Our institute studies how the magnetic field couples to particles above the poles. We need a spin-stabilised science satellite, built two a year as an identical pair.

1. Spin at 10 rpm. Spin inertia at least 1.05 times the larger transverse one, stowed and deployed; centre of mass within 1 mm of the spin axis.
2. Four electric-field probes in one plane square to the spin axis, 90 degrees apart, opposite ones at least 8 m apart. None may run out faster than 1 m/s.
3. A three-axis fluxgate and a three-axis search coil at least 1.2 m from the axis, on opposite sides, and a trial fluxgate at least 0.7 m out. They must keep the alignment measured on the ground.
4. Ion and electron analysers looking out on opposite sides, to 15 keV and 10 keV.
5. At most 220 kg fuelled, 1.1 m high and 3.4 m across at launch.
6. Mates with a 31.6 inch separation ring: 48 bolts 1/4-28 on 802.6 mm, 53 mm high. The umbilical parts 26 mm above our flange. The launcher's adapter is 900 mm across and stands 400 mm clear of its surroundings.
7. Survives 8.5 g along and across together; supports of fixed outboard sensors above 30 Hz.
8. 28 V supply; 200 W averaged over a turn, with the sun square to the spin axis.
9. Orbit changes totalling 150 m/s.
10. Battery and propellant stay above 5 °C when the structure is at -20 °C.
11. Nothing can fire or deploy before final arming, or while attached to the launcher.
12. Deployment can be repeated on the ground with the launch interface in place.
13. A premium product: reliability outranks cost.

The maker is a small spacecraft firm with machining, sheet-metal, forming, moulding, bonding and electronics work in reach, and suppliers of flight-qualified units.

---

**A body with six things sticking out**

I start with directions. Four probes stand 90 degrees apart and two magnetometer supports must lie opposite each other, clear of the probes. With eight flat sides, the probes take the diagonal faces, the magnetometers take two of the others, and two remain. A square body would leave the magnetometers only its corners; a round one would need curved seats and curved cell panels.

Power sets the height. A panel 404 wide and 940 high holds up to 96 cells. The eight carry 673 cells of 1.2 W, so a turning body averages 673 × 1.2 / π = 257 W. If the panels stopped at the launch flange, 648 up, nearly two fifths of the cells would go and the average would fall to some 157 W, under the 200 W asked. So the panels run on past the flange and form a skirt. The adapter enters this recess with 50 mm to spare at the flats.

Three decks carry everything. As solid 25 mm plate each would weigh about 56 kg, 168 kg together, which the mass limit cannot bear. Honeycomb decks would be lighter, but need a potted insert at every equipment screw. At two craft a year I rout the decks from 6061 plate, down to a 2 mm floor between 14 mm ribs, and put the screws in the ribs. Radial walls tie the decks together. The upper walls are 10 mm thick with five M5 screws and two dowels an edge, because the craft hangs on them at launch. The dowel holes are reamed through the bolted structure, so no dowel pitch has to be held between parts.

The launch ring is routed in one piece, 80 high, with its foot inside the barrel and its flange outside. I estimate 190 kg and size for 200, which at 8.5 g gives 16.7 kN each way. Even if all the mass sat down at the aft deck, 505 from the foot, the moment is 8.4 kN·m. The worst of the 24 M6 screws on the 680 circle then sees 4 × 8,400 / (24 × 0.68) + 16,700 / 24 = 2.8 kN, about 140 MPa before preload and prying of the foot, both still to be worked out. The top deck's radial ribs are widened to 24, for an estimated 165 MPa, still to be tested.

**Getting a probe four metres out**

Opposite probes 8 m apart put each 4 m from the axis. A folding tube no longer than the body would need about four lengths, each with a hinge and a latch. A wire held out by spin is light, but 100 g at 4 m and 10 rpm pulls with only 0.44 N. I choose a stacer, a helical strip spring that drives itself out and coils into a tapered tube, 23 to 14 in diameter. It needs no motor. The probes end 4,550 from the axis, 9.1 m across a pair.

Three compression springs start it, pushing the coil pack 100 mm out of its can with 90 N stowed and 45 N at the stop. Two stations of three ball-bearing rollers guide the root. One pin holds the whole pack through a knob on the boom's tail. At a dry friction of 0.4 the knob resists the pin with 36 N, a third of the bought puller's 111 N; I estimate another 47 N in the pin's own bore, which leaves 28 N, to be tested. A cage of rods on the third coil seats in the front bulkhead while stowed.

The stacer pushes with 45 N, falling to 18 N. Over the stroke the springs give about 120 J, and with roughly 1 kg moving, a free boom would arrive at 15 m/s. So a cord from the tail turns a 71 mm spool, geared 144 to 18 to a centrifugal brake. At 0.5 m/s the spool makes 136 rpm and the brake 1,090, fast enough for two 80 g brass weights to do the work inside a 68 mm drum. I estimate 0.54 falling to 0.47 m/s. A sprung pad takes 2 N at the cord to keep it taut, which leaves 16 N of push at the end. The cord is rated at 800 N, against an estimated 150 N snatch at release, and its length ends the stroke.

**Magnetometers that must not move**

A hinged arm would narrow the craft, but its free play would become alignment error. The search coil reaches 1.51 m, so with fixed supports the craft needs a circle 3.02 m across, inside the limit. Over the 778 mm from its foot to the search coil, a single 50 × 5 aluminium tube has a stiffness of about 80 N/mm; with 2 kg there it gives 32 Hz on a perfectly rigid root, which no real body offers. I add a 40 × 3 strut at 39 degrees down to the aft deck. Struts are bonded into machined sockets with a 0.1 mm glue line and pinned. The tip fittings are hollowed, since mass counts most there. I estimate 35 Hz at the search coil and 40 Hz at the fluxgates. The sensor leads run inside the upper struts.

**Analysers, propulsion and heat**

Each analyser is a dome of 47 radius inside a bowl, with a 5 mm gap that passes about 4.6 eV for each volt on the dome. Supplies of 4 kV and 3 kV reach 18 keV for ions and nearly 14 keV for electrons. Each detector lies in a polymer tray, and each case has a light-tight vent so that it empties before the voltage is on.

The tank holds 15.5 kg of hydrazine. At an exhaust speed of 2,100 m/s that gives 2,100 × ln(200 / 184.5) = 169 m/s. Two 1 N thrusters fire out of one face, along lines 120 to either side of the axis, for 0.12 N·m of spin torque each way. A third fires parallel to the axis but 400 from it, because the tank fills the middle; it burns for whole turns so that its moment averages out. Torque rods trim the pointing and a fluid damper removes wobble.

Battery, latch valve and thrusters stand on 4 mm glass-epoxy washers. The battery then needs an estimated 5 W over a deck at -20 °C, and has two 15 W heaters. The tank's skirt has no washers; its heat loss is still to be worked out against two 15 W heaters. Thermostats hold 10 to 20 °C.

**How the rest is made**

Walls, panel skins and flat covers are laser-cut; the rim clips and cage braces are also folded. Brackets and housings are milled, round pieces turned, and the probe spheres spun. None of this needs a mould, which two craft a year would not repay. Tank, valves, thrusters, battery, radio, computer and pin pullers are bought as qualified units.

**Cables, assembly and service**

The harness runs round the upper bay and drops through lined holes in the mid deck. Each probe cable lies on a fixed bobbin and peels off inside the boom. Pulling the enable plug isolates the battery. Two arm plugs in the aft deck supply the pin pullers and valves, and go in last. Either separation switch, while pressed, turns off every output. The umbilical can wake the craft for tests, though.

I build the lower bay first and leak-test it, then set on the equipped mid deck, the top deck, the boom units, the ring, the panels and finally the outside sensors. To restow a boom, a 6 mm socket winds its spool through a hole inside the ring's foot while the boom is pushed in, and the bobbin comes out through a hatch to be rewound.

**Check against the brief**

1. Spin: inertia ratio estimated at 1.19 stowed and 1.41 deployed, and centre of mass 0.1 mm off the axis, both without the harness; to be tested. One balance weight moves the centre by 0.8 mm, and spare seats remain.
2. Probes: 9.1 m, met; speed to be tested.
3. Magnetometers: main fluxgate at 1.38 m, search coil at about 1.44 m, trial fluxgate at 0.80 m, met; alignment to be tested.
4. Analysers: opposite, met; energies to be calibrated.
5. Height 1.00 m and a circle 3.02 m across, met; mass estimated at 190 kg, to be weighed.
6. Launcher interface: 48 holes on 802.6, umbilical parting 26 up, adapter 50 clear at the flats and 239 of its 400 inside the skirt: met.
7. Strength and frequency: to be tested.
8. 28 V, met; 257 W by cell rating, of which heat, shadow and regulator may take 57 W; to be worked out and tested.
9. 169 m/s against 150 leaves 1.7 kg for spin-up and residue; whether that suffices as the tank's pressure falls must be worked out.
10. Temperatures: to be tested.
11. No puller or valve has a supply before the arm plugs go in: met. On the launcher: open; the power unit must ignore the umbilical's wake-up once armed.
12. Restowing with the ring on: the winding holes end 324 from the axis, inside the foot's 328, met.
13. Reliability: failures of single units to be analysed. Cost: not costed.

Some weak spots stay open. The long booms are soft, with a first mode estimated at 1.2 Hz, about seven times the spin rate; their sway under thrust needs a sum. Two millimetres of slack in a cord would raise its snatch to an estimated 230 N, so each must be wound taut. No sensor confirms that a boom is fully out; only the pin puller's switch reports release. A turn counter on the spool must be added.

design.py (build123d, millimetres) builds the pieces and their assembly, and ends with product, the parts list, where each made piece names the folder of its shop programs. Its other words: bodies: what moves as one, the first standing still; joins: how the copies of a body hold; joints: a tree, each at 0 in the pose drawn; stops: copies that meet at the end of a range; couples: gears, screws, belts and cables; springs: their two ends; cables: drawn only; order: each copy with the way it comes from, and how far; show: about six seconds of the product at work; stands: false if it is held, hung or bolted down; spins: how it spins; yearly: how many are made in a year; spec: the ratings, loads, sizes and flows of such a product; drives: what moves each axis; tools: tool points with their payload; balances: it walks, flies, swims or balances. Part 1 of 5:

FILE: design.py
"""An eight-sided, spin-stabilised science satellite with four spring booms and two magnetometer brackets."""
from collections import defaultdict
from functools import cache
from itertools import groupby
from math import acos, cos, degrees, dist, pi, radians, sin, sqrt, tan

from build123d import *


# ---------------------------------------------------------------- sizes
# Heights count from the panels' lower edge, radii from the spin axis; a face is named by the angle that it looks to.
LIFT = 60  # the brackets' lower feet hang this far under the panels
FACES = range(0, 360, 45)
HALF_FACE = 22.5
BOOM_FACES, BRACKET_FACES, ANALYSER_FACES = (45, 135, 225, 315), (0, 180), (45, 225)
FRONT, THRUSTER_FACE, FLUXGATE_FACE = 270, 315, 180
PITCH = {3: 0.5, 4: 0.7, 5: 0.8, 6: 1, 6.35: 0.907, 8: 1.25, 10: 1, 12: 1}  # M10 and M12 are fine threads, 6.35 is 1/4-28 UNF
DRILL_POINT = 0.3  # length of a 118 degree drill's point, in diameters
CLEAR = {3: 3.4, 4: 4.5, 5: 5.5, 6: 6.6}
HEAD = {3: 5.5, 4: 7, 5: 8.5, 6: 10}  # ISO 4762
WASHER = {5: (10, 5.3, 1)}  # ISO 7089
ISOLATORS, ISOLATOR_T = {4: (9, 4.3), 5: (12, 5.3)}, 4  # glass-epoxy washers keep the heat in the battery and the hydrazine valves
# Each dowel's hole is drilled and reamed through both parts at once, with the bare structure bolted together, so no pitch has to be held
DOWEL, DOWEL_L, DOWEL_DEPTH, DOWEL_SEAT = 5, 40, 10, 4.99  # ISO 2338, proud of the deck to be drawn
PIN_D, PIN_L, PIN_SEAT, PIN_HOLE = 3, 14, 2.98, 3.02  # ISO 2338, its press fit and its slip fit

# Decks: ribbed plate
DECK_R, DECK_T, DECK_FLOOR = 500, 25, 2
AFT_Z, MID_Z, TOP_Z = 70, 332, 550
RIB, RIM, POCKET_R, DECK_HUB = 14, 22, 9, 60
TOP_SPOKE = 24  # the top deck's radial ribs carry the craft at launch: 165 MPa at 8.5 g along and across
SERVICE_HOLE, SERVICE_VALVES = 64, ((0, -16), (0, 16))  # the tank is fuelled through the aft deck
RIM_R = DECK_R - RIM / 2
HOIST_SEAT = 40  # four M8 swivel rings lift the craft by its aft deck, where the outermost rail crosses a radial rib, 70 from the panels
ARM_FACE, ARM_PLUGS = 225, ((360, -60), (400, -60))  # in the aft deck, which stays free on the launcher
BLANKET_T, BLANKET_EDGE = 0.3, 2
HATCH_D, HATCH_COVER, HATCH_PCD, HATCH_T = 170, 200, 186, 2  # opens on the booms' cable bobbins
RESET_HOLE, WINDING_HOLE = 12, 14  # over each pin puller and each cord spool
RAILS = (230, 330, 430)  # ribs that equipment is screwed to
TANK_HOLE_R, HARNESS_HOLE, HARNESS_R, HARNESS_Y = 195, 24, 457, (-120, -60, 60, 120)
POST_R, POST_W, POST_T, POST_H, POST_NOTCH = 519, 30, 15, 625, 50
WALL_IN, WALL_OUT, WALL_T, WALL_SCREWS = 215, 512, 8, (260, 470)
UPPER_WALL_T, UPPER_SCREWS, UPPER_DOWELS = 10, (235, 300, 390, 440, 480), (268, 415)  # the body hangs on these at launch; the dowels take the shear
WALL_WINDOWS, WALL_EDGE, WALL_ROD_R = ((240, 320), (400, 490)), 26, 360
LOWER_WALLS, UPPER_WALLS = (22.5, 112.5, 202.5, 292.5), (67.5, 157.5, 247.5, 337.5)
LOWER_BAY, UPPER_BAY = MID_Z - AFT_Z - DECK_T, TOP_Z - MID_Z - DECK_T

# Launch ring: one piece, routed from plate since it is too large for the lathe
RING_R, RING_T, RING_H = 355, 6, 80
RING_FOOT_R, RING_FOOT_T, RING_FOOT_PCD, RING_SCREWS = 328, 8, 680, 24
RING_FLANGE_R, RING_FLANGE_T, RING_FLANGE_Z = 460, 10, 638
RING_UNDER = RING_FLANGE_Z - TOP_Z - DECK_T
RING_PCD, RING_BOLTS, RING_THREAD, RING_STACK = 802.6, 48, 6.35, 53  # mates with a 31.6 inch separation ring, 53 high, by 1/4-28 bolts
SWITCH_R, SWITCHES, SWITCH_TRAVEL = 440, {0: 60, 180: -60}, 5  # they reach past that ring, and the launcher's own plate presses them
# The umbilical stands on the flange, outside the separation ring, and mates in that ring's parting plane; its springs push the launcher's half off
RING_PARTING, UMBILICAL_FACE, UMBILICAL_TURN, UMBILICAL_LEAD = 26, 270, -10, 10
UMBILICAL_BRACKET, UMBILICAL_FLANGE, UMBILICAL_SHELL, UMBILICAL_TAIL, UMBILICAL_SCREWS = (66, 22, 16), (44, 16, 3), (28, 12), 8, {3: 36, 4: 54}

# Solar panels
PANEL_W, PANEL_H, SKIN_T, CORE_T = 404, 940, 0.8, 8
PANEL_R = DECK_R + 2 * SKIN_T + CORE_T
SHEAR_U, SPIGOT_D, SPIGOT_L = 170, 8, 4  # the spools round the outer screws reach into the decks and take the shear
# Their seats have the screws' play, so that all six go in at once; an epoxy liquid shim fills it, against a release agent on the spigot, so that the panel still comes off
SPIGOT_SEAT = 8.5
SKIN_PLAY = 1.2  # the skins' holes clear every insert of the core at once, and the film adhesive fills the gaps
PANEL_SCREWS = [(s * u, z + DECK_T / 2) for z, us in ((AFT_Z, (135, SHEAR_U)), (MID_Z, (135, SHEAR_U)), (TOP_Z, (SHEAR_U,))) for u in us for s in (-1, 1)]
SHEAR_SCREWS = [at for at in PANEL_SCREWS if abs(at[0]) == SHEAR_U]
PORT_Z, PORT_D = 490, 96
NOTCH_Z, NOTCH_H, NOTCH_U = 715, 150, 162
NOTCHES = {0: 1, 45: -1, 90: 1, 135: -1, 270: 1, 315: -1}  # which edge of a panel has half of a corner window
FEEDS = {face: (98 if face == FRONT else -98, 420) for face in FACES}  # the strings' leads go in through a bare patch
BUSH_D, BUSH_BORE, BUSH_L, COAX_BUSH, COAX_BORE = 8, 4.5, 9.6, 14, 10  # the wider bush lets an SMA plug through
TERMINAL, TERMINAL_PLUG = (30, 24, 12), (12, 16)  # blocking diodes and the panel's plug
CLIP_T, CLIP_LEG, CLIP_H, CLIP_WAIST, CLIP_BEND, CLIP_Z, CLIP_HOLE, CLIP_PITCH = 2, 38, 46, 26, 3, 905, 28, 26
CLIP_U = DECK_R * tan(radians(HALF_FACE)) - CLIP_HOLE
CELL_W, CELL_H, CELL_T, TAB_W, COLUMN, ROW, FIRST_ROW = 75, 41, 1, 6, 78, 43.5, 18
STRINGS = (9, 5, 3, 2, 1)  # cells in the strings that are bought
# Five columns a face, left to right, each from the lower edge upward
CELL_MAP = {
    0: ("#.#####.####.########", "#########...#########", "#########...#########", "#########...#########", "#.#####.####.#....###"),
    45: ("#.#####.###..#....###", "###....##...#########", "##.....##...#########", "#......##...#########", "#.##..#.###..########"),
    90: ("#.#####.####.########", "#########.###########", "#####################", "#####################", "#.#####.####.#....###"),
    135: ("#.#####.###..#....###", "#########...#########", "#########...#########", "#########...#########", "#...###.###..########"),
    180: ("#.#####.###..########", "#########...#########", "#########...#########", "#########...#########", "#.#####.####.########"),
    225: ("#.#####.###..########", "###....##...#########", "##.....##...#########", "#......##...#########", "#.##..#.###..########"),
    270: ("#.#####.####.########", "#####################", "########...##########", "###..###...##########", "#.#..##.####.#....###"),
    315: ("#...###.##...........", "#...#####...#########", "#########...#########", "#...#####...#########", "#...###.###..########"),
}
BY_PORT, BY_SCREWS, BY_ANALYSER = [(-84, 500), (84, 500)], [(-139, 540), (139, 540)], [(-84, 196), (-84, 276)]
BY_NOTCH = {s: [(139 * s, 675), (139 * s, 753)] for s in (-1, 1)}
UPRIGHT_CELLS = {0: BY_PORT + BY_NOTCH[1], 45: BY_PORT + BY_SCREWS + BY_ANALYSER + BY_NOTCH[-1], 90: BY_NOTCH[1], 135: BY_PORT + BY_SCREWS + BY_NOTCH[-1],
                 180: BY_PORT, 225: BY_PORT + BY_SCREWS + BY_ANALYSER, 270: BY_NOTCH[1], 315: []}

# Fittings that look through the panels
ANALYSER_AT, ANALYSER_W, ANALYSER_R = (40, 208), 150, 498
ANALYSER_DEPTH, ANALYSER_FLOOR, ANALYSER_WALL, ANALYSER_SCREW, ANALYSER_FEET = 78, 8, 6, 67, 50
BASE_T, HEAD_D, SHELL_H, SHELL_LIP, SLIT, HAT_T, HAT_PCD = 22, 166, 60, 20, 6, 12, 140
HAT_BOSSES = ((70, 3), (34, 2))  # diameter, height
# The slit continues the gap over the dome's crown, so that what enters level follows the gap, at 4.6 eV for each volt on the dome
DOME_R, DOME_GAP, DOME_SKIRT, APEX_D, SHELL_PCD, SHELL_SPIGOT = 47, 5, 11.5, 40, 138, 2
MCP_D, MCP_BORE, MCP_T, GASKET_BORE, GASKET_T, GASKET_SQUEEZE = 112, 70, 4, 107, 1, 0.2  # microchannel plate
TRAY_D, TRAY_DEPTH, TRAY_FLOOR = 122, 15, 4  # 4 mm of polymer or vacuum lie between the plate, at up to 4 kV, and all earthed metal
DOME_BUSH, DOME_PILOT, DOME_FLANGE = 14, 3, (24, 6)
SUPPLY, SUPPLY_Y, SUPPLY_SCREWS = (40, 26, 12), -36, 50  # high-voltage module
VENT_THREAD, VENT_BORE, VENT_HEAD, VENT_X = 12, 7, (17, 12), -25  # 38 mm2 for the case's 1.3 l, so that it is pumped out before the high voltage is on
# The ions' dome and the entrance of their plate stand below earth, and their anodes at earth. The electrons' dome stands above earth,
# the entrance of their plate at earth, and its exit and anodes at up to +3 kV, behind capacitors rated for 6 kV
ANALYSERS = {45: ("Electron board", "Electron supply"), 225: ("Analyser board", "High-voltage supply")}
ANODE_PADS, BIAS_PAD = [(-38 + 13 * k, -40) for k in range(4)], (2, -47)  # where the high voltage meets the electron board
PURGE_Z = 22
PLUG_AT, PLUG_W, PLUG_H, PLUG_T, PLUG_OUT, PLUG_UP = (3, 430), 80, 50, 20, 24, 10
PLUG_R = RIM_R - PLUG_T / 2
TEST_JACKS = [(x, -13) for x in (-24, -8, 8, 24)]
DSUB_W, DSUB_H, DSUB_HOLES, DSUB_FLANGE, DSUB_SHELL = 42.5, 11.5, 47, (53, 12.5), (38.4, 8.4)  # cut-out and sizes of a 25-pin D-sub, shell B
THRUSTER_Y, THRUSTER_Z, THRUSTER_R, THRUSTER_TIP, THRUSTER_WINDOW, THRUSTER_SCREWS = 120, 150, 498, 102, 56, 34
THRUSTER_BACK, BRACKET_W, BRACKET_T, BRACKET_SCREWS, THRUSTER_SEAT = 88, 44, 10, 28, 23
AXIAL_R, AXIAL_HOLE = 400, 34  # a third thruster fires aft, along the spin axis, to change the orbit
ANTENNAS = {315: (-170, 515), 135: (170, 150)}
STAND_L, STAND_T, STAND_BASE, STAND_FOOT, STAND_SCREWS, STAND_ROOT, STAND_TIP = 112, 22, 76, 6, 64, 46, 28
SUN_SENSOR_AT, SUN_PIN = (-160, 532), (0, -9.5)  # a pin keeps its slit along the spin axis

# Equipment on the decks
UNIT_L, UNIT_W, UNIT_FOOT_L, UNIT_FOOT_T, UNIT_SCREW_Y, UNIT_PLUG_X, UNIT_PLUG_H = 180, 140, 224, 6, 60, 60, 24
UNIT_PLUGS = (-45, -15, 15, 45)
UNIT_SCREWS = [(r - RAILS[1], s * UNIT_SCREW_Y) for r in (RAILS[0], RAILS[2]) for s in (-1, 1)]
UNITS = {"Radio": (0, 50), "Flight computer": (90, 90), "Power unit": (135, 120), "Gyro unit": (180, 60), "Battery": (270, 130)}  # face, height
UNIT_LIFT = {name: ISOLATOR_T * (name == "Battery") for name in UNITS}
BOXES = {"instrument": (90, ("Instrument board", "Fluxgate board", "Fluxgate board", "Search coil board")), "driver": (270, ("Driver board",) * 4)}  # face, boards
BOX_H, BOX_WALL, BOX_FLOOR, LID_T, LID_SCREWS = 88, 6, 7, 3, (166, 126)
LID_PLUGS = [(x, y) for x in (60, 25, -10, -45) for y in (-36, 0, 36)]
BOARD_L, BOARD_W, BOARD_T, BOARD_HOLES, BOARD_GAP = 120, 100, 1.6, (110, 90), 12
BOARD_HEADER, CONNECTOR_H, CONNECTOR_THREAD, CONNECTOR_HOLE, JAM_NUT = (25, 38), 30, 12, 12.2, (18, 6)
TANK_R, TANK_Z, TANK_BOLT_R, TANK_OUTLET, TANK_PLUG = 170, 270, 155, 200, (140, 58, 44)
LINE_D, LINE_WALL, LINE_BEND, WELD_SOCKET = 6, 0.8, 20, 6
VALVE_SCREWS, VALVE_INLET, VALVE_OUTLET = 56, 50, (20, 40)
VALVE_RISER = AXIAL_R - 2 * LINE_BEND - RAILS[1]
ROD_D, ROD_L, ROD_FACES, SADDLE_L, SADDLE_H, SADDLE_SCREWS = 22, 230, (45, 135), 54, 32, 40
SADDLE_SPAN, CLAMP_SLIT = RAILS[2] - RAILS[0], 3.2
# Weights that bring the centre of mass onto the spin axis; the spare seats are for the last trim on the balancing machine
WEIGHT, WEIGHT_Y, WEIGHT_SCREWS = (30, 70, 20), -125, 40
WEIGHTS = {AFT_Z: {45: 4, 90: 3}, MID_Z: {45: 1, 90: 1}}  # deck: face: how many are stacked
TIE_Y, TIE_POST, TIE_LOOP, TIE_OFFSET = 150, 37, (38, 40), 10
PILLAR_W, PILLAR_T, PILLAR_SCREWS, PILLAR_DOWELS, PILLAR_SEAT, PILLAR_BORE = 120, 27, 60, 100, 3, 40
PILLAR_R = DECK_R - PILLAR_T

# Booms: z is the radius
BULKHEAD_T, BULKHEAD_W, BULKHEAD_LOW, BULKHEAD_SCREWS, REAR_R, FRONT_R = 10, 92, 44, 60, 124, 380
CAN_D, CAN_L, CAN_WALL, CAN_FLOOR, CAN_PCD = 50, 130, 1.5, 6, 38
KNOB_GUIDE, GUIDE_MOUTH, TAIL_HOLE, TAIL_MOUTH = 12.2, 16, 14, 20  # every step in the knob's way has a lead-in
CAN_R = REAR_R + BULKHEAD_T
GUIDE_D, GUIDE_PCD, GUIDE_L, GUIDE_PLAY = 6, 68, FRONT_R - CAN_R, 0.8  # the starter floats on its rods, so that only the rollers guide the coil
STARTER_T, STARTER_TRAVEL, CLAMP_SCREW_Y, CLAMP_EARS, CLAMP_CORNER = 12, 100, 30, 18, 7
SPRING_D, SPRING_WIRE, SPRING_COILS, SPRING_L = 9.5, 1, 95, GUIDE_L - STARTER_T
SPRING_FREE = SPRING_L + 100  # each of the three presses with 15 N at the stop and 30 N stowed
SPIDER_T, SPIDER_R, SPIDER_LOBE, ROLLER_D, ROLLER_W = 12, 27, 14, 10, 4
NOSE_D, NOSE_BORE, NOSE_L, NOSE_FLARE, NOSE_RAMP = 45, 29, 152, 58, 24  # the flare leads the cage over the outer rollers
PILOT, PILOT_PLAY = 2, 0.04  # bulkhead, spiders and nose centre each other
COIL_L = (457, 447, 461, 457, 459, 461, 463, 465, 467, 572)
ROOT_D, COIL_WALL, COIL_TRAVEL = 23, 0.45, 405
BACK_T, BACK_BORE, BACK_MOUTH, BACK_SCREW_Z = 12, 12.4, 18, 7.5  # a plate in the root coil bears toward the tail's collar, so that the pin holds the starter too
CAGE_COIL, LATCH_T = 2, 6  # stowed, a plate in the cage's coil lies between that plate and the collar, so that the pin holds the cage as well
COIL_R = [CAN_R + CAN_FLOOR + STARTER_TRAVEL + n * COIL_TRAVEL + BACK_T * (n > 0) + LATCH_T * (n > CAGE_COIL) for n in range(len(COIL_L))]
TIP_R, TIP_D = COIL_R[-1] + COIL_L[-1], ROOT_D - len(COIL_L) + 1
ROLLER_R = (ROOT_D + ROLLER_D) / 2 + 0.1
BOOM_PLUG = (33, -34)
# The release block lies behind the rear bulkhead: bobbin, pulleys and pin follow each other along the boom's axis
BLOCK_R, BLOCK_W, BLOCK_SCREWS, BLOCK_WAIST, PULLER_SEAT = 31, 52, ((-21, -21), (21, -21)), (81, 98, 108), 17
ARM_END, ARM_LOW, ARM_TOP, CORD_SLOT = -62, -10, 2.5, 6.2
# The probe cable lies in one layer of 27 turns, 3.9 m; the canister is too close for a turn to cross another, and the cable peels off through the eye
CANISTER_D, CANISTER_L, EYE_D, EYE_MOUTH, CABLE_D = 47.2, 48, 3.5, 6, 1.2
BOBBIN_D, BOBBIN_L, BOBBIN_SPIGOT, BOBBIN_HOLLOW = 44, 44, 8, (30, 36)
PULLEY_D, PULLEY_W, PULLEY_PITCH, PULLEY_SHIM, PULLEY_R, CORD_X = 12, 4, 5.5, 0.5, 89.5, -4.2  # V623 grooved bearings, in pockets too close for the cord to jump
PULLEYS = (CORD_X - PULLEY_PITCH, -52)
# The reel hangs on a wing of the front bulkhead, with its spool inside the launch ring's foot, where a 6 mm socket reaches it through the top deck
REEL_X, REEL_R, REEL_W, REEL_NECK, REEL_EAR, REEL_EARS = -90, 304, 96, 36, 5, (50, -30)  # ears: radius and angle
REEL_SCREWS = [(REEL_X + s * 10, -3) for s in (-1, 1)]
WING = ((-30, -BULKHEAD_LOW), (REEL_X - 20, -18), (REEL_X - 20, 12), (-BULKHEAD_W / 2, 12))
# The cord is a braid of aromatic polyester, 800 N, with a spliced eye at each end. Release snatches it with 150 N, and would with 230 N if it had 2 mm of slack.
# It lies in 17 turns of a right-hand groove, and runs off within 3 degrees of square; a guard 0.25 over the lands keeps each turn in its place.
CORD_D, GROOVE_W, GROOVE_DEPTH, GROOVE_LEAD, GUARD_GAP = 0.7, 0.8, 0.8, 1.2, 0.25
TRIM_D, TRIM_W, TRIM_UNDER = 16, 1.5, 0.1  # at each end of the drum a disc cutter takes the last land away, from where it would thin to a feather
SPOOL_D, SPOOL_W, SPOOL_RELIEF, SPOOL_WALL, SPOOL_HUB, SPOOL_PLAY, KEY_HEX = 71, 23, 2.65, 4, 10, 0.2, (6, 10)
MODULE, PRESSURE_ANGLE, BACKLASH, WHEEL_TEETH, PINION_TEETH, WHEEL_W, PINION_W, GEAR_ROOM = 0.6, 20, 0.05, 144, 18, 6, 8, 89  # backlash on each gear
BEARING, BEARING_FLANGE, BEARING_SPACER, BEARING_SEAT, SHIM_T = (8, 16, 5), (18, 1.1), 22, 15.99, 1  # F688 bearings, pressed in
BEARING_LAND, BALL_ROW = 10.6, (13, 2)
DRUM_TOP, REEL_ROOF, REEL_STEP, REEL_FOOT, REEL_COVER_T, REEL_WINDOWS = -36, -14, 11, 25, 3, (54, 26)  # along the spool, down from the boom's axis
# The brake turns eight times as fast as the spool. Its two weights of 80 g leave their seats at 0.42 m/s, against springs of 14 N,
# and at a friction of 0.3 hold 0.54 to 0.47 m/s while the push falls from 45 to 18 N.
DRUM_D, DRUM_W, DRUM_CORNER, COVER_T, ROTOR, SHAFT_FLAT = 68, 76, 12, 2, (24, 18, 10), 3
FLYWEIGHT_W, FLYWEIGHT_T, FLYWEIGHT_IN, FLYWEIGHT_FLOOR, FLYWEIGHT_GAP, FLYWEIGHT_PLAY = 36, 12, 4.5, 3, 0.4, 0.2
BRAKE_SPRING_D, BRAKE_SPRING_WIRE, BRAKE_SPRING_COILS, BRAKE_SPRING_L, BRAKE_SPRING_FREE = 6, 0.7, 9, 13, 22
DRAG_D, DRAG_AT = 6, (-27, 16)  # a third such spring presses a pad on the spool: 2 N at the cord, which stays as taut as it was wound
PULLER_R, PULLER_D, PULLER_L, PULLER_THREAD, PULLER_FORCE = 112, 22, 42, 10, 111
PULLER_TRAVEL, PULLER_TIP, RELEASE_D, RELEASE_L = 6, 9.7, 4, 18
TAIL_D, TAIL_WALL, TAIL_RING, TAIL_COLLAR = 5, 0.8, (7, 3), (13, 6)
KNOB_D, KNOB_L, KNOB_CONE, KNOB_PLAY = 12, 14, (11, 2), 0.1
EYE_Z, EYE_NECK, EYE_HOLE, EYE_SPREAD = 6, (7, 2), 1.2, 22  # the cord's eye goes up one hole, along the knob's neck and down the other
KNOB_R = PULLER_R - RELEASE_D / 2 - 0.5 - KNOB_L + STARTER_TRAVEL + (len(COIL_L) - 1) * COIL_TRAVEL
TAIL_R = KNOB_R - KNOB_PLAY - TAIL_RING[1]
PLUG_L, COLLAR_L, TIP_SCREW_Z, TAIL_SEAT = 22, 5, -5, 13
TIP_STUD, TIP_RELIEF, TIP_BORE = 18, (6.2, 2), 3
TAIL_L = TIP_R - PLUG_L + TAIL_SEAT - TAIL_R
SPHERE_R, SPHERE_T, SPHERE_POLE, POST_D, POST_COLLAR, POST_THREAD = 45, 1, 44, 12, 26, 20
POST_FLANGE, CUSHION_T, CUSHION_SQUEEZE = (18, 4), 3, 0.6  # a silicone ring presses the two halves together
PROBE_R = TIP_R + COLLAR_L + POST_COLLAR + SPHERE_POLE
PREAMP_D, PREAMP_SPACER, PREAMP_PADS = 70, 40, 18
PREAMP_Z = SPHERE_POLE - SPHERE_T - PREAMP_SPACER - BOARD_T
CAGE_HUB_PCD, CAGE_DEPTH, CAGE_RING, CAGE_RING_T, CAGE_LOBE_R = 56, 66, (42, 51), 5, 71
CAGE_R = COIL_R[CAGE_COIL] + COIL_L[CAGE_COIL] - STARTER_T
CAGE_ROD_PCD, CAGE_ROD_L, BRACE_W, BRACE_T, BRACE_BEND, BRACE_ANGLE, BRACE_END = 76, 200, 12, 1.5, 2, 70, 6
CAGE_POINT, CAGE_HOLE, CAGE_MOUTH = (1, 7), 6.6, 12  # pointed rods find their holes when the cage is turned by up to 8 degrees
STEADY_FACES, STEADY_AT, STEADY_BORE, STEADY_T = (45, 135), (25, 115), 62, 6

# Magnetometer brackets: x is the radius
# With these walls and hollow tips, the first sideways modes are 35 Hz at the search coil and 40 Hz at the fluxgates
STANDOFF_D, STANDOFF_BORE, STANDOFF_PCD, STANDOFF_SCREWS, FLANGE_T = 70, 50, 60, 6, 12  # the stand-off carries the strut to the body
FOOT_R, FOOT_D, FOOT_T, FOOT_L, FOOT_NECK, FOOT_PCD, FOOT_PILOT, PILOT_L, FOOT_RIB = 662, 90, 8, 83, 60, 77, 30, 3, 6
UPPER_D, LOWER_D, UPPER_TUBE, LOWER_TUBE, SOCKET, SOCKET_WALL, BOND = 50, 40, 5, 3, 44, 5, 0.1
# Drawn tube strays by 0.25, so the struts' ends are turned or ground; the sockets are this much under the tube, and leave a glue line of 0.1
SOCKET_UNDER, GLUE_LINE, SPIGOT_OVER = 0.5, 0.1, 2
APEX_R, V_ANGLE, TIP_MOUTH, TIP_W = 1368, 39, 1270, 60
TIP_WALL = 4  # the tip fittings are hollowed from the far side
LOWER_TOP, LOWER_END = 125, 778  # the lower strut's two mouths, from the apex
UPPER_L, LOWER_L = TIP_MOUTH - FOOT_R - FOOT_L + 2 * SOCKET, LOWER_END - LOWER_TOP + 2 * SOCKET
SHOE_W, SHOE_TOP, SHOE_HEEL, SHOE_WINDOW, SHOE_PINS, SHOE_RIB = 50, -1, 622, (672, -30, 56, 22), (12, 32), (14, 6)
TONGUE_T, TONGUE_END, TONGUE_EDGE, PAD_L = 14, 418, 1, 80  # the foot reaches on under the aft deck
PAD_SCREWS = [(r, s * 14) for r in (RAILS[2], RIM_R) for s in (-1, 1)]
FLUXGATE_TIP, COIL_TIP, TIP_RIBS = 1413, 1390, (14, 40)
LEAD_HOLE, LEAD_WELL, LEAD_UP = 12, 16, 8
FLUXGATES = {"Main": (58, 54), "Trial": (70, 70)}  # width, height
COVER_WALL, CORE_D, CORE_BORE, CORE_W, CORE_SLOTS = 2, 27, 20, 6, ((-5, 15, 0), (4, -3, 90))
MOUNT_R, MOUNT_L, MOUNT_W, MOUNT_UP, MOUNT_DOWN, MOUNT_SCREWS = 796, 90, 72, 36, 31, (70, 61)
MOUNT_KEY = 20  # a pin into the strut keeps the clamp from turning
HUB_PLAN, HUB_H, HUB_Z, HUB_SCREWS = ((0, 32), (66, 32), (94, 4)), 112, 470, 38
HUB_CROSS, HUB_UPRIGHT, HUB_STEP, SLEEVE_D, SLEEVE_WALL, SLEEVE_L, CAP_L = 50, 81, 42, 20, 2, 164, 6

UP, DOWN = (Align.CENTER, Align.CENTER, Align.MIN), (Align.CENTER, Align.CENTER, Align.MAX)
FLIP = Rot(180, 0, 0)


# ---------------------------------------------------------------- features that many pieces share
def polar(r, angle, y=0):
    """The point r out and y across, turned by angle."""
    a = radians(angle)
    return r * cos(a) - y * sin(a), r * sin(a) + y * cos(a)


def circle_of(pcd, count, first=0):
    return [polar(pcd / 2, first + 360 * k / count) for k in range(count)]


def pair_of(span):
    return [(s * span / 2, 0) for s in (-1, 1)]


def corners(length, width):
    return [(x * length / 2, y * width / 2) for x in (-1, 1) for y in (-1, 1)]


def level(z, points, up=True):
    """Places on a face at height z that looks up or down."""
    return [Pos(x, y, z) * (Location() if up else FLIP) for x, y in points]


def facing(point, way):
    """A place on a face that looks along way."""
    return Location(Plane(point, z_dir=way))


def drill(places, d, depth):
    with Locations(*places):
        Cylinder(d / 2, depth, align=DOWN, mode=Mode.SUBTRACT)


def drill_blind(places, d, depth):
    """A hole that ends in the drill's point."""
    drill(places, d, depth)
    with Locations(*[place * Pos(0, 0, -depth) for place in places]):
        Cone(0, d / 2, DRILL_POINT * d, align=DOWN, mode=Mode.SUBTRACT)


def tap(places, m, depth):
    """A thread, and its core hole three pitches deeper."""
    drill(places, m, depth)
    drill(places, m - PITCH[m], depth + 3 * PITCH[m])


def counterbore(places, m, depth, sunk=None):
    drill(places, CLEAR[m], depth)
    drill(places, HEAD[m] + 1, sunk or m + 0.5)


def countersink(places, d, mouth, depth):
    with Locations(*places):
        CounterSinkHole(d / 2, mouth / 2, depth, 90)


def half_section(*points):
    """The outline (r, z) of a round piece, ready to revolve about z."""
    with BuildSketch(Plane.XZ) as section:
        Polygon(*points, align=None)
    return section.sketch


def steps_of(*rows):
    """The outline of a round piece from rows (diameter, z from, z to)."""
    points = [(0, rows[0][1]), *((d / 2, z) for d, *ends in rows for z in ends), (0, rows[-1][2])]
    return half_section(*[p for p, _ in groupby(points)])


def tube(d, wall, length):
    with BuildPart() as piece:
        with BuildSketch():
            Circle(d / 2)
            Circle(d / 2 - wall, mode=Mode.SUBTRACT)
        extrude(amount=length)
    return piece.part


def nearest(sketch, *points):
    return [sketch.vertices().sort_by_distance((*p, 0))[0] for p in points]


# ---------------------------------------------------------------- structure
def deck_pockets(start, rails, spoke=RIB):
    """The pockets of one eighth of a deck, from the hub to the rim."""
    edges = [start, *(r + s * RIB / 2 for r in rails for s in (-1, 1)), DECK_R - RIM]
    half = lambda x: x * tan(radians(HALF_FACE)) - spoke / 2 / cos(radians(HALF_FACE))
    return [[(a, -half(a)), (b, -half(b)), (b, half(b)), (a, half(a))] for a, b in zip(edges[::2], edges[1::2]) if b - a > 3 * POCKET_R]


def on_faces(faces, points):
    return [polar(x, a, y) for a in faces for x, y in points]


def ribbed_deck(z, pockets, ribs_up):
    """An eight-sided plate with pockets on one side, notches for the posts, and threads in its rim."""
    with BuildPart() as deck:
        with BuildSketch() as plan:
            RegularPolygon(DECK_R, 8, major_radius=False, rotation=HALF_FACE)
            with PolarLocations(POST_R + POST_NOTCH / 2, 8, HALF_FACE):
                RectangleRounded(POST_NOTCH, POST_NOTCH, POCKET_R, mode=Mode.SUBTRACT)
        extrude(amount=DECK_T)
        with BuildSketch(Plane.XY.offset(DECK_FLOOR if ribs_up else 0)) as bays:
            with PolarLocations(0, 8):
                for outline in pockets:
                    Polygon(*outline, align=None)
            fillet(bays.vertices(), POCKET_R)
        extrude(amount=DECK_T - DECK_FLOOR, mode=Mode.SUBTRACT)
        across = [u for u, height in PANEL_SCREWS if height == z + DECK_T / 2]
        tap([Rot(0, 0, a) * facing((DECK_R, u, DECK_T / 2), (1, 0, 0)) for a in FACES for u in across], 5, 18)
        drill_blind([Rot(0, 0, a) * facing((DECK_R, s * SHEAR_U, DECK_T / 2), (1, 0, 0)) for a in FACES for s in (-1, 1)], SPIGOT_SEAT, SPIGOT_L + 0.5)
        tap([Rot(0, 0, a + HALF_FACE) * facing((POST_R, 0, DECK_T / 2), (1, 0, 0)) for a in FACES], 5, 13)
    return deck.part


WALL_HOLES, UPPER_HOLES, UPPER_PINS = ([(r, 0) for r in radii] for radii in (WALL_SCREWS, UPPER_SCREWS, UPPER_DOWELS))
UNIT_HOLES = [(RAILS[1] + x, y) for x, y in UNIT_SCREWS]
PILLAR_HOLES, PILLAR_PINS = ([(RIM_R, s * span / 2) for s in (-1, 1)] for span in (PILLAR_SCREWS, PILLAR_DOWELS))
CASE_HOLES = [(r, ANALYSER_AT[0] + s * ANALYSER_FEET) for r in (RAILS[2], RIM_R) for s in (-1, 1)]
BOOM_RAILS = (REAR_R + BULKHEAD_T / 2, FRONT_R + BULKHEAD_T / 2)
BOOM_HOLES = [(r, s * BULKHEAD_SCREWS / 2) for r in BOOM_RAILS for s in (-1, 1)]
BOOM_PINS = [(r, 0) for r in BOOM_RAILS]
BAY_PINS = on_faces(UPPER_WALLS, UPPER_PINS) + on_faces(BRACKET_FACES, PILLAR_PINS)
RING_HOLES = circle_of(RING_FOOT_PCD, RING_SCREWS, 180 / RING_SCREWS)
RING_RAIL = round(RING_HOLES[0][0])
RING_PINS = circle_of(2 * RING_RAIL, 2, 90)
SWITCH_HOLES = [polar(SWITCH_R, face, y) for face, y in SWITCHES.items()]
UMBILICAL_AT = polar(SWITCH_R, UMBILICAL_FACE + UMBILICAL_TURN)
UMBILICAL_PLACE = Pos(UMBILICAL_AT) * Rot(0, 0, UMBILICAL_FACE + UMBILICAL_TURN + 90)
RING_LEADS = [*SWITCH_HOLES, UMBILICAL_AT]
HATCH_HOLES = circle_of(HATCH_PCD, 4)
AXIAL_HOLES = [(RAILS[2], s * BRACKET_SCREWS / 2) for s in (-1, 1)]
WEIGHT_HOLES = [(RAILS[2], WEIGHT_Y + s * WEIGHT_SCREWS / 2) for s in (-1, 1)]
HOIST_HOLES = on_faces(UPPER_WALLS, [(RAILS[2] / cos(radians(HALF_FACE)), 0)])
ARM_HOLES = on_faces([ARM_FACE], ARM_PLUGS)
AFT_SCREWS = {6: circle_of(2 * TANK_BOLT_R, 8), 4: on_faces(LOWER_WALLS, WALL_HOLES), 5: on_faces(ANALYSER_FACES, CASE_HOLES)}


@cache
def make_aft_deck():
    with BuildPart() as deck:
        add(ribbed_deck(AFT_Z, deck_pockets(DECK_HUB, (TANK_BOLT_R, *RAILS)), ribs_up=True))
        drill([Pos(0, 0, DECK_T)], SERVICE_HOLE, DECK_T)
        for m, holes in AFT_SCREWS.items():
            drill(level(DECK_T, holes), CLEAR[m], DECK_T)
        drill(level(DECK_FLOOR, ARM_HOLES), CONNECTOR_HOLE, DECK_FLOOR)
        tap(level(DECK_T, on_faces([face for face, _ in UNITS.values()], UNIT_HOLES)), 5, 13)
        valve = [(RAILS[1], s * VALVE_SCREWS / 2) for s in (-1, 1)]
        brackets = [(RAILS[2], a * THRUSTER_Y + b * BRACKET_SCREWS / 2) for a in (-1, 1) for b in (-1, 1)]
        tap(level(DECK_T, on_faces([THRUSTER_FACE], valve + brackets + AXIAL_HOLES)), 5, 13)
        drill(level(DECK_FLOOR, [polar(AXIAL_R, THRUSTER_FACE)]), AXIAL_HOLE, DECK_FLOOR)
        tap(level(0, HOIST_HOLES, up=False), 8, 16)
        tap(level(DECK_T, on_faces([face for face in FACES if face != THRUSTER_FACE], WEIGHT_HOLES)), 5, 13)
        tap(level(0, on_faces(BRACKET_FACES, PAD_SCREWS), up=False), 6, 18)
    return deck.part


@cache
def make_aft_blanket():
    """Cut round posts, pads and screw heads, and open at the fuel valves, the aft thruster, the hoist's threads and the arm plugs."""
    with BuildPart() as blanket:
        with BuildSketch():
            RegularPolygon(DECK_R - BLANKET_EDGE, 8, major_radius=False, rotation=HALF_FACE)
            with PolarLocations(POST_R + POST_NOTCH / 2, 8, HALF_FACE):
                RectangleRounded(POST_NOTCH, POST_NOTCH, POCKET_R, mode=Mode.SUBTRACT)
            with PolarLocations(TONGUE_END + PAD_L - BLANKET_EDGE, len(BRACKET_FACES)):
                RectangleRounded(2 * PAD_L, SHOE_W + 2 * BLANKET_EDGE, BLANKET_EDGE, mode=Mode.SUBTRACT)
        extrude(amount=BLANKET_T)
        openings = [(SERVICE_HOLE, [(0, 0)]), (2 * AXIAL_HOLE, [polar(AXIAL_R, THRUSTER_FACE)]), (HOIST_SEAT, HOIST_HOLES), (2 * CONNECTOR_THREAD, ARM_HOLES)]
        for d, holes in openings + [(HEAD[m] + 2 * BLANKET_EDGE, holes) for m, holes in AFT_SCREWS.items()]:
            drill(level(BLANKET_T, holes), d, BLANKET_T)
    return blanket.part


@cache
def make_mid_deck():
    with BuildPart() as deck:
        add(ribbed_deck(MID_Z, deck_pockets(TANK_HOLE_R + RIB, RAILS), ribs_up=True))
        drill([Pos(0, 0, DECK_T)], 2 * TANK_HOLE_R, DECK_T)
        drill(level(DECK_FLOOR, on_faces(FACES, [(HARNESS_R, y) for y in HARNESS_Y])), HARNESS_HOLE, DECK_FLOOR)
        drill(level(DECK_T, on_faces(LOWER_WALLS, WALL_HOLES)), CLEAR[4], DECK_T)
        drill(level(DECK_T, on_faces(UPPER_WALLS, UPPER_HOLES) + on_faces((*BRACKET_FACES, FRONT), PILLAR_HOLES)), CLEAR[5], DECK_T)
        drill(level(DECK_T, BAY_PINS), DOWEL_SEAT, DECK_T)
        tap(level(DECK_T, on_faces([face for face, _ in BOXES.values()], UNIT_HOLES)), 5, 13)
        tap(level(DECK_T, on_faces(ROD_FACES, [(RAILS[1] + x, y) for x, y in corners(SADDLE_SPAN, SADDLE_SCREWS)])), 5, 13)
        tap(level(DECK_T, on_faces(FACES, [*WEIGHT_HOLES, (RAILS[2], TIE_Y)])), 5, 13)
    return deck.part


@cache
def make_top_deck():
    rails = ((BOOM_RAILS[0] + RING_RAIL) / 2, RING_RAIL, BOOM_RAILS[1])
    with BuildPart() as deck:
        add(ribbed_deck(TOP_Z, deck_pockets(BOOM_RAILS[0] + RIB / 2, rails, TOP_SPOKE), ribs_up=False))
        drill([Pos(0, 0, DECK_T)], HATCH_D, DECK_T)
        drill(level(DECK_T, on_faces(UPPER_WALLS, UPPER_HOLES) + on_faces(BRACKET_FACES, PILLAR_HOLES) + on_faces(BOOM_FACES, BOOM_HOLES)), CLEAR[5], DECK_T)
        drill(level(DECK_T, BAY_PINS + on_faces(BOOM_FACES, BOOM_PINS) + RING_PINS), DOWEL_SEAT, DECK_T)
        drill(level(DECK_T, on_faces(BOOM_FACES, [(PULLER_R, 0)])), RESET_HOLE, DECK_T)
        drill(level(DECK_T, on_faces(BOOM_FACES, [(REEL_R, REEL_X)])), WINDING_HOLE, DECK_FLOOR)
        drill(level(DECK_T, RING_LEADS), HARNESS_HOLE, DECK_FLOOR)
        tap(level(DECK_T, RING_HOLES), 6, 14)
        tap(level(DECK_T, HATCH_HOLES), 4, 10)
    return deck.part


@cache
def make_hatch_cover():
    with BuildPart() as cover:
        Cylinder(HATCH_COVER / 2, HATCH_T, align=UP)
        drill(level(HATCH_T, HATCH_HOLES), CLEAR[4], HATCH_T)
    return cover.part


@cache
def make_corner_post():
    with BuildPart() as post:
        Box(POST_T, POST_W, POST_H, align=(Align.MIN, Align.CENTER, Align.MIN))
        drill([facing((POST_T, 0, z + DECK_T / 2), (1, 0, 0)) for z in (AFT_Z, MID_Z, TOP_Z)], CLEAR[5], POST_T)
    return post.part


def wall_edges(height, thickness, radii):
    return [facing((r, s * height / 2, thickness / 2), (0, s, 0)) for r in radii for s in (-1, 1)]


def shear_wall(height, thickness):
    """A radial web between two decks, with windows for the harness; x is the radius."""
    with BuildPart() as web:
        with BuildSketch():
            with Locations(((WALL_IN + WALL_OUT) / 2, 0)):
                Rectangle(WALL_OUT - WALL_IN, height)
            for a, b in WALL_WINDOWS:
                with Locations(((a + b) / 2, 0)):
                    RectangleRounded(b - a, height - 2 * WALL_EDGE, 10, mode=Mode.SUBTRACT)
        extrude(amount=thickness)
    return web.part


@cache
def make_lower_wall():
    with BuildPart() as web:
        add(shear_wall(LOWER_BAY, WALL_T))
        tap(wall_edges(LOWER_BAY, WALL_T, WALL_SCREWS), 4, 12)
        drill(level(WALL_T, [(WALL_ROD_R + x, y) for x, y in corners(SADDLE_SCREWS, SADDLE_SPAN)]), 5, WALL_T)
    return web.part


@cache
def make_upper_wall():
    with BuildPart() as web:
        add(shear_wall(UPPER_BAY, UPPER_WALL_T))
        tap(wall_edges(UPPER_BAY, UPPER_WALL_T, UPPER_SCREWS), 5, 13)
        drill_blind(wall_edges(UPPER_BAY, UPPER_WALL_T, UPPER_DOWELS), DOWEL_SEAT, DOWEL_DEPTH + 1)
    return web.part


@cache
def make_pillar():
    with BuildPart() as pillar:
        with Locations((0, TOP_Z - UPPER_BAY / 2 - PORT_Z)):
            Box(PILLAR_W, UPPER_BAY, PILLAR_T, align=UP)
        drill([Pos(0, 0, PILLAR_T)], STANDOFF_D + BOND, PILLAR_SEAT)
        drill([Pos(0, 0, PILLAR_T)], PILLAR_BORE, PILLAR_T)
        drill(level(PILLAR_T, circle_of(STANDOFF_PCD, STANDOFF_SCREWS)), CLEAR[5], PILLAR_T)
        ends = ((TOP_Z - PORT_Z, 1), (TOP_Z - UPPER_BAY - PORT_Z, -1))
        tap([facing((x, y, r - PILLAR_R), (0, s, 0)) for r, x in PILLAR_HOLES for y, s in ends], 5, 13)
        drill_blind([facing((x, y, r - PILLAR_R), (0, s, 0)) for r, x in PILLAR_PINS for y, s in ends], DOWEL_SEAT, DOWEL_DEPTH + 1)
    return pillar.part


@cache
def make_launch_ring():
    """Stands on z = 0; the foot lies inside the barrel and the flange outside."""
    outside, under, top = RING_R + RING_T, RING_UNDER, RING_UNDER + RING_FLANGE_T
    with BuildPart() as ring:
        revolve(half_section((RING_FOOT_R, 0), (outside, 0), (outside, under), (RING_FLANGE_R, under), (RING_FLANGE_R, top), (outside, top), (outside, RING_H),
                             (RING_R, RING_H), (RING_R, RING_FOOT_T), (RING_FOOT_R, RING_FOOT_T)), Axis.Z)
        drill(level(RING_FOOT_T, RING_HOLES), CLEAR[6], RING_FOOT_T)
        drill(level(RING_FOOT_T, RING_PINS), DOWEL_SEAT, RING_FOOT_T)
        drill(level(top, circle_of(RING_PCD, RING_BOLTS)), RING_THREAD, RING_FLANGE_T)
        drill(level(top, SWITCH_HOLES), 12, RING_FLANGE_T)
        drill(level(top, [UMBILICAL_AT]), UMBILICAL_LEAD, RING_FLANGE_T)
        drill([UMBILICAL_PLACE * place for place in level(top, pair_of(UMBILICAL_SCREWS[4]))], 4, RING_FLANGE_T)
    return ring.part


@cache
def make_umbilical_bracket():
    """Lifts the umbilical's face into the parting plane, and hides its wires."""
    length, width, height = UMBILICAL_BRACKET
    with BuildPart() as bracket:
        with BuildSketch():
            RectangleRounded(length, width, 4)
            SlotOverall(UMBILICAL_SHELL[0] + 1, UMBILICAL_SHELL[1] + 1, mode=Mode.SUBTRACT)
        extrude(amount=height)
        tap(level(height, pair_of(UMBILICAL_SCREWS[3])), 3, 8)
        drill(level(height, pair_of(UMBILICAL_SCREWS[4])), CLEAR[4], height)
    return bracket.part


# ---------------------------------------------------------------- solar panels
def potted_threads(face):
    """(u, height, thread) of the inserts in a panel's core."""
    threads = [(s * CLIP_U, CLIP_Z + t * CLIP_PITCH / 2, 4) for s in (-1, 1) for t in (-1, 1)]
    if face in ANTENNAS:
        threads += [(ANTENNAS[face][0], ANTENNAS[face][1] + s * STAND_SCREWS / 2, 4) for s in (-1, 1)]
    return threads


def panel_layer(face, thickness, play):
    """One layer of the sandwich with that face's ports and windows; play widens the holes at the inserts and bushes."""
    with BuildPart() as layer:
        with BuildSketch():
            Rectangle(PANEL_W, PANEL_H, align=(Align.CENTER, Align.MIN))
            if face in BOOM_FACES + BRACKET_FACES:
                with Locations((0, PORT_Z)):
                    Circle(PORT_D / 2, mode=Mode.SUBTRACT)
            if face in NOTCHES:
                with Locations((NOTCHES[face] * PANEL_W / 2, NOTCH_Z)):
                    RectangleRounded(PANEL_W - 2 * NOTCH_U, NOTCH_H, 12, mode=Mode.SUBTRACT)
            if face in ANALYSER_FACES:
                with Locations(ANALYSER_AT):
                    RectangleRounded(ANALYSER_W + 4, ANALYSER_W + 4, 6, mode=Mode.SUBTRACT)
            if face == FRONT:
                with Locations(PLUG_AT):
                    RectangleRounded(PLUG_W + 4, PLUG_H + 4, 4, mode=Mode.SUBTRACT)
            if face == THRUSTER_FACE:
                with Locations((-THRUSTER_Y, THRUSTER_Z), (THRUSTER_Y, THRUSTER_Z)):
                    RectangleRounded(THRUSTER_WINDOW, THRUSTER_WINDOW, 8, mode=Mode.SUBTRACT)
        extrude(amount=thickness)
        drill(level(thickness, PANEL_SCREWS), CLEAR[5], thickness)
        drill(level(thickness, [FEEDS[face]]), BUSH_D + play, thickness)
        if face in ANTENNAS:
            drill(level(thickness, [ANTENNAS[face]]), COAX_BUSH + play, thickness)
        if face == FLUXGATE_FACE:
            drill([Pos(*SUN_SENSOR_AT, thickness)], CONNECTOR_HOLE + play, thickness)
            drill([Pos(*SUN_SENSOR_AT, thickness) * Pos(SUN_PIN)], PIN_HOLE + play, thickness)
        for u, height, m in potted_threads(face):
            drill([Pos(u, height, thickness)], m + play, thickness)
    return layer.part


@cache
def make_skin(face):
    with BuildPart() as skin:
        add(panel_layer(face, SKIN_T, SKIN_PLAY))
        drill(level(SKIN_T, SHEAR_SCREWS), SPIGOT_D + SKIN_PLAY, SKIN_T)
    return skin.part


@cache
def make_core(face):
    with BuildPart() as core:
        add(panel_layer(face, CORE_T, 0))
        with Locations(*level(-SKIN_T - SPIGOT_L, SHEAR_SCREWS)):
            add(make_ring(SPIGOT_D - 0.05, CLEAR[5], SPIGOT_L + CORE_T + 2 * SKIN_T))
    return core.part

@cache
def make_cell_string(cells):
    """Glazed cells, joined in series by two rows of tabs."""
    with BuildPart() as string:
        with GridLocations(CELL_W / 2, 0, 2, 1):
            Box(TAB_W, (cells - 1) * ROW + CELL_H, CELL_T / 2, align=UP)
        with GridLocations(0, ROW, 1, cells):
            Box(CELL_W, CELL_H, CELL_T, align=UP)
    return string.part


def cell_strings(face):
    """(cells, place) of every string on a face."""
    strings = [(1, Pos(u, height) * Rot(0, 0, 90)) for u, height in UPRIGHT_CELLS[face]]
    for column, marks in enumerate(CELL_MAP[face]):
        row = 0
        while row < len(marks):
            cells = next((n for n in STRINGS if marks[row:row + n] == "#" * n), 0)
            strings += [(cells, Pos((column - 2) * COLUMN, FIRST_ROW + (row + cells / 2) * ROW))] * (cells > 0)
            row += cells or 1
    return strings


CLIP_LEGS = [Location(), Rot(0, -2 * HALF_FACE, 0) * Rot(0, 0, 180)]


@cache
def make_rim_clip():
    """Lies in the corner of two panels: one leg on z = 0 toward -x, the other folded up by 45 degrees."""
    lean = 2 * HALF_FACE
    setback = CLIP_T * tan(radians(HALF_FACE))
    with BuildPart() as clip:
        with BuildSketch(Plane.XZ) as section:
            Polygon((-CLIP_LEG, 0), (0, 0), polar(CLIP_LEG, lean), polar(CLIP_LEG, lean, CLIP_T), (-setback, CLIP_T), (-CLIP_LEG, CLIP_T), align=None)
            fillet(nearest(section, (0, 0)), CLIP_BEND + CLIP_T)
            fillet(nearest(section, (-setback, CLIP_T)), CLIP_BEND)
        extrude(amount=CLIP_H / 2, both=True)
        with Locations(*[leg * Pos(0, s * CLIP_H / 2) for leg in CLIP_LEGS for s in (-1, 1)]):
            Box(CLIP_HOLE, CLIP_H - CLIP_WAIST, 4 * CLIP_T, mode=Mode.SUBTRACT)
        drill([leg * Pos(-CLIP_HOLE, s * CLIP_PITCH / 2, CLIP_T) for leg in CLIP_LEGS for s in (-1, 1)], CLEAR[4], CLIP_T)
    return clip.part


# ---------------------------------------------------------------- boom unit: x across, y up, z outward
GUIDES, CAN_HOLES, CAGE_RODS = circle_of(GUIDE_PCD, 3, 30), circle_of(CAN_PCD, 3, 30), circle_of(CAGE_ROD_PCD, 3)
ROLLER_ANGLES = (90, 210, 330)
CLAMP_SCREW = facing((CLAMP_EARS / 2, CLAMP_SCREW_Y, STARTER_T / 2), (1, 0, 0))


def bulkhead(*left):
    """Hangs from the top deck by its upper edge; left are the corners of its lower left side."""
    top, half = TOP_Z - PORT_Z, BULKHEAD_W / 2
    with BuildPart() as plate:
        with BuildSketch() as outline:
            Polygon((half, top), (-half, top), *left[::-1], (half, -BULKHEAD_LOW), align=None)
            fillet(nearest(outline, *left, (half, -BULKHEAD_LOW)), 10)
        extrude(amount=BULKHEAD_T)
        counterbore(level(0, CAN_HOLES, up=False), 3, BULKHEAD_T)
        tap([facing((s * BULKHEAD_SCREWS / 2, top, BULKHEAD_T / 2), (0, 1, 0)) for s in (-1, 1)], 5, 13)
        drill_blind([facing((0, top, BULKHEAD_T / 2), (0, 1, 0))], DOWEL_SEAT, DOWEL_DEPTH + 1)
    return plate.part


@cache
def make_rear_bulkhead():
    with BuildPart() as plate:
        add(bulkhead((-BULKHEAD_W / 2, -BULKHEAD_LOW)))
        counterbore(level(0, GUIDES, up=False), 4, BULKHEAD_T)
        drill([Pos(0, 0, BULKHEAD_T)], TAIL_HOLE, BULKHEAD_T)
        drill(level(BULKHEAD_T, BLOCK_SCREWS), CLEAR[4], BULKHEAD_T)
        drill(level(BULKHEAD_T, [BOOM_PLUG]), 12, BULKHEAD_T)
    return plate.part


@cache
def make_front_bulkhead():
    with BuildPart() as plate:
        add(bulkhead(*WING))
        drill([Pos(0, 0, BULKHEAD_T)], ROOT_D + 2, BULKHEAD_T)
        drill([Pos(0, 0, BULKHEAD_T)], 2 * SPIDER_R + PILOT_PLAY, PILOT)
        counterbore(level(BULKHEAD_T, GUIDES), 4, BULKHEAD_T)
        countersink(level(BULKHEAD_T, CAGE_RODS), CAGE_HOLE, CAGE_MOUTH, BULKHEAD_T)  # the stowed cage's rods sit here for launch
        drill(level(BULKHEAD_T, REEL_SCREWS), CLEAR[4], BULKHEAD_T)
    return plate.part


@cache
def make_can():
    with BuildPart() as can:
        Cylinder(CAN_D / 2, CAN_L, align=UP)
        drill([Pos(0, 0, CAN_L)], CAN_D - 2 * CAN_WALL, CAN_L - CAN_FLOOR)
        countersink([Pos(0, 0, CAN_FLOOR)], TAIL_HOLE, TAIL_MOUTH, CAN_FLOOR)
        drill(level(CAN_FLOOR, CAN_HOLES), 3, CAN_FLOOR)
    return can.part


@cache
def make_guide_rod():
    with BuildPart() as rod:
        Cylinder(GUIDE_D / 2, GUIDE_L, align=UP)
        tap([FLIP, Pos(0, 0, GUIDE_L)], 4, 9)
    return rod.part


@cache
def make_starter_spring():
    return tube(SPRING_D, SPRING_WIRE, SPRING_L)


def clamp_plate(bore, pcd):
    """A three-cornered plate, slit along y, that one screw draws shut on a coil."""
    with BuildPart() as plate:
        with BuildSketch() as outline:
            RegularPolygon(pcd / 4 + CLAMP_CORNER, 3, major_radius=False, rotation=30)
            fillet(outline.vertices(), CLAMP_CORNER)
            Rectangle(CLAMP_EARS, CLAMP_SCREW_Y + 5, align=(Align.CENTER, Align.MIN))
            fillet(nearest(outline, *[(s * CLAMP_EARS / 2, pcd / 4 + CLAMP_CORNER) for s in (-1, 1)]), 1.6)
            Circle(bore / 2 + 0.015, mode=Mode.SUBTRACT)
            with Locations((0, 9)):
                SlotCenterToCenter(pcd, CLAMP_SLIT, rotation=90, mode=Mode.SUBTRACT)
        extrude(amount=STARTER_T)
        drill([CLAMP_SCREW], CLEAR[3], CLAMP_EARS / 2)
        drill([CLAMP_SCREW], 3, CLAMP_EARS)
    return plate.part


@cache
def make_starter_plate():
    with BuildPart() as plate:
        add(clamp_plate(ROOT_D, GUIDE_PCD))
        drill(level(STARTER_T, GUIDES), GUIDE_D + GUIDE_PLAY, STARTER_T)
    return plate.part


@cache
def make_roller_spider():
    hub = ROOT_D / 2 + 3.2
    with BuildPart() as spider:
        with BuildSketch() as outline:
            Circle(hub)
            with PolarLocations(SPIDER_R / 2, 3, ROLLER_ANGLES[0]):
                Rectangle(SPIDER_R + 2, SPIDER_LOBE)
            with PolarLocations(CAN_PCD / 4, 3, 30):
                SlotCenterToCenter(CAN_PCD / 2, 6.8)
            fillet([v for v in outline.vertices() if abs(Vector(v).length - hub) < 0.01], 1.6)
            Circle(SPIDER_R, mode=Mode.INTERSECT)
            Circle(ROOT_D / 2 + 0.5, mode=Mode.SUBTRACT)
            with PolarLocations(ROLLER_R, 3, ROLLER_ANGLES[0]):
                RectangleRounded(ROLLER_D + 4, ROLLER_W + 0.4, 1.6, mode=Mode.SUBTRACT)
        extrude(amount=SPIDER_T + PILOT)
        drill([Pos(0, 0, SPIDER_T + PILOT)], NOSE_D + PILOT_PLAY, PILOT)
        drill(level(SPIDER_T, CAN_HOLES), CLEAR[3], SPIDER_T)
        drill([Rot(0, 0, a) * facing((ROLLER_R, SPIDER_LOBE / 2, SPIDER_T / 2), (0, 1, 0)) for a in ROLLER_ANGLES], PIN_SEAT, SPIDER_LOBE)
    return spider.part


@cache
def make_nose():
    with BuildPart() as nose:
        lip, seat = NOSE_L + PILOT, SPIDER_R + PILOT_PLAY / 2
        revolve(half_section((NOSE_BORE / 2, 0), (NOSE_D / 2, 0), (NOSE_D / 2, NOSE_L - NOSE_RAMP), (NOSE_FLARE / 2, NOSE_L - PILOT), (NOSE_FLARE / 2, lip),
                             (seat, lip), (seat, NOSE_L), (NOSE_BORE / 2, NOSE_L)), Axis.Z)
        tap(level(0, CAN_HOLES, up=False) + level(NOSE_L, CAN_HOLES), 3, 10)
    return nose.part


@cache
def make_coil(n):
    with BuildPart() as coil:
        add(tube(ROOT_D - n, COIL_WALL, COIL_L[n]))
        if n in (0, len(COIL_L) - 1):
            drill([facing((ROOT_D, 0, COIL_L[n] + TIP_SCREW_Z if n else BACK_SCREW_Z), (1, 0, 0))], CLEAR[3], 2 * ROOT_D)
    return coil.part


@cache
def make_back_plate():
    """Closes the root coil behind all the others; the knob passes through it, the tail's collar does not."""
    d = ROOT_D - 2 * COIL_WALL - 0.05
    with BuildPart() as plate:
        Cylinder(d / 2, BACK_T, align=UP)
        countersink([FLIP], BACK_BORE, BACK_MOUTH, BACK_T)
        drill([facing((d / 2, 0, BACK_SCREW_Z), (1, 0, 0))], 3, d)
    return plate.part


@cache
def make_latch_plate():
    """Spot-welded into the foot of the cage's coil, behind the coils inside it; the knob passes through it, the tail's collar does not."""
    with BuildPart() as plate:
        Cylinder((ROOT_D - CAGE_COIL - 2 * COIL_WALL - 0.05) / 2, LATCH_T, align=UP)
        countersink([FLIP], BACK_BORE, BACK_MOUTH, LATCH_T)
    return plate.part


PULLEY_FLOOR = -PULLEY_W / 2 - PULLEY_SHIM
PULLEY_SEATS = [facing((x, PULLEY_FLOOR, PULLEY_R), (0, 1, 0)) for x in PULLEYS]
PULLER_PLACE = facing((0, PULLER_SEAT, PULLER_R), (0, -1, 0))
BOBBIN_SCREW = facing((0, BLOCK_W / 2, BLOCK_R + BOBBIN_SPIGOT / 2), (0, 1, 0))
BOBBIN_LEAD = BOBBIN_SPIGOT + 1.5


def release_blank():
    """The release block's body, and its arm with the pockets of the two pulleys that turn the cord forward."""
    half, (rear, front, under) = BLOCK_W / 2, BLOCK_WAIST
    with BuildPart() as block:
        with BuildSketch(Plane.YZ):
            Polygon((half, BLOCK_R), (half, rear), (ARM_TOP, rear), (ARM_TOP, front), (PULLER_SEAT, front), (PULLER_SEAT, REAR_R), (-half, REAR_R),
                    (-half, under), (ARM_LOW, under), (ARM_LOW, rear), (-half, rear), (-half, BLOCK_R), align=None)
        extrude(amount=half, both=True)
        plan = Plane((0, ARM_TOP, 0), x_dir=(1, 0, 0), z_dir=(0, -1, 0))
        with BuildSketch(plan) as arm:
            Polygon((ARM_END, rear), (-half, rear), (-half, BLOCK_R), (0, BLOCK_R), (0, REAR_R), (-half, REAR_R), (-half, front), (ARM_END, front), align=None)
            fillet(nearest(arm, (-half, rear), (-half, front)), POCKET_R)
        extrude(amount=ARM_TOP - ARM_LOW)
        with BuildSketch(plan):
            with Locations(*[(x, PULLEY_R) for x in PULLEYS]):
                Circle(PULLEY_D / 2 + 0.15)
            with Locations((sum(PULLEYS) / 2, PULLEY_R - 4)):
                SlotOverall(PULLEYS[0] - PULLEYS[1] - 2, CORD_SLOT)
            with Locations((PULLEYS[1] - 5, front)):
                SlotOverall(2 * (front - PULLEY_R) - 2, CORD_SLOT, rotation=90)
        extrude(amount=ARM_TOP - PULLEY_FLOOR, mode=Mode.SUBTRACT)
    return block.part
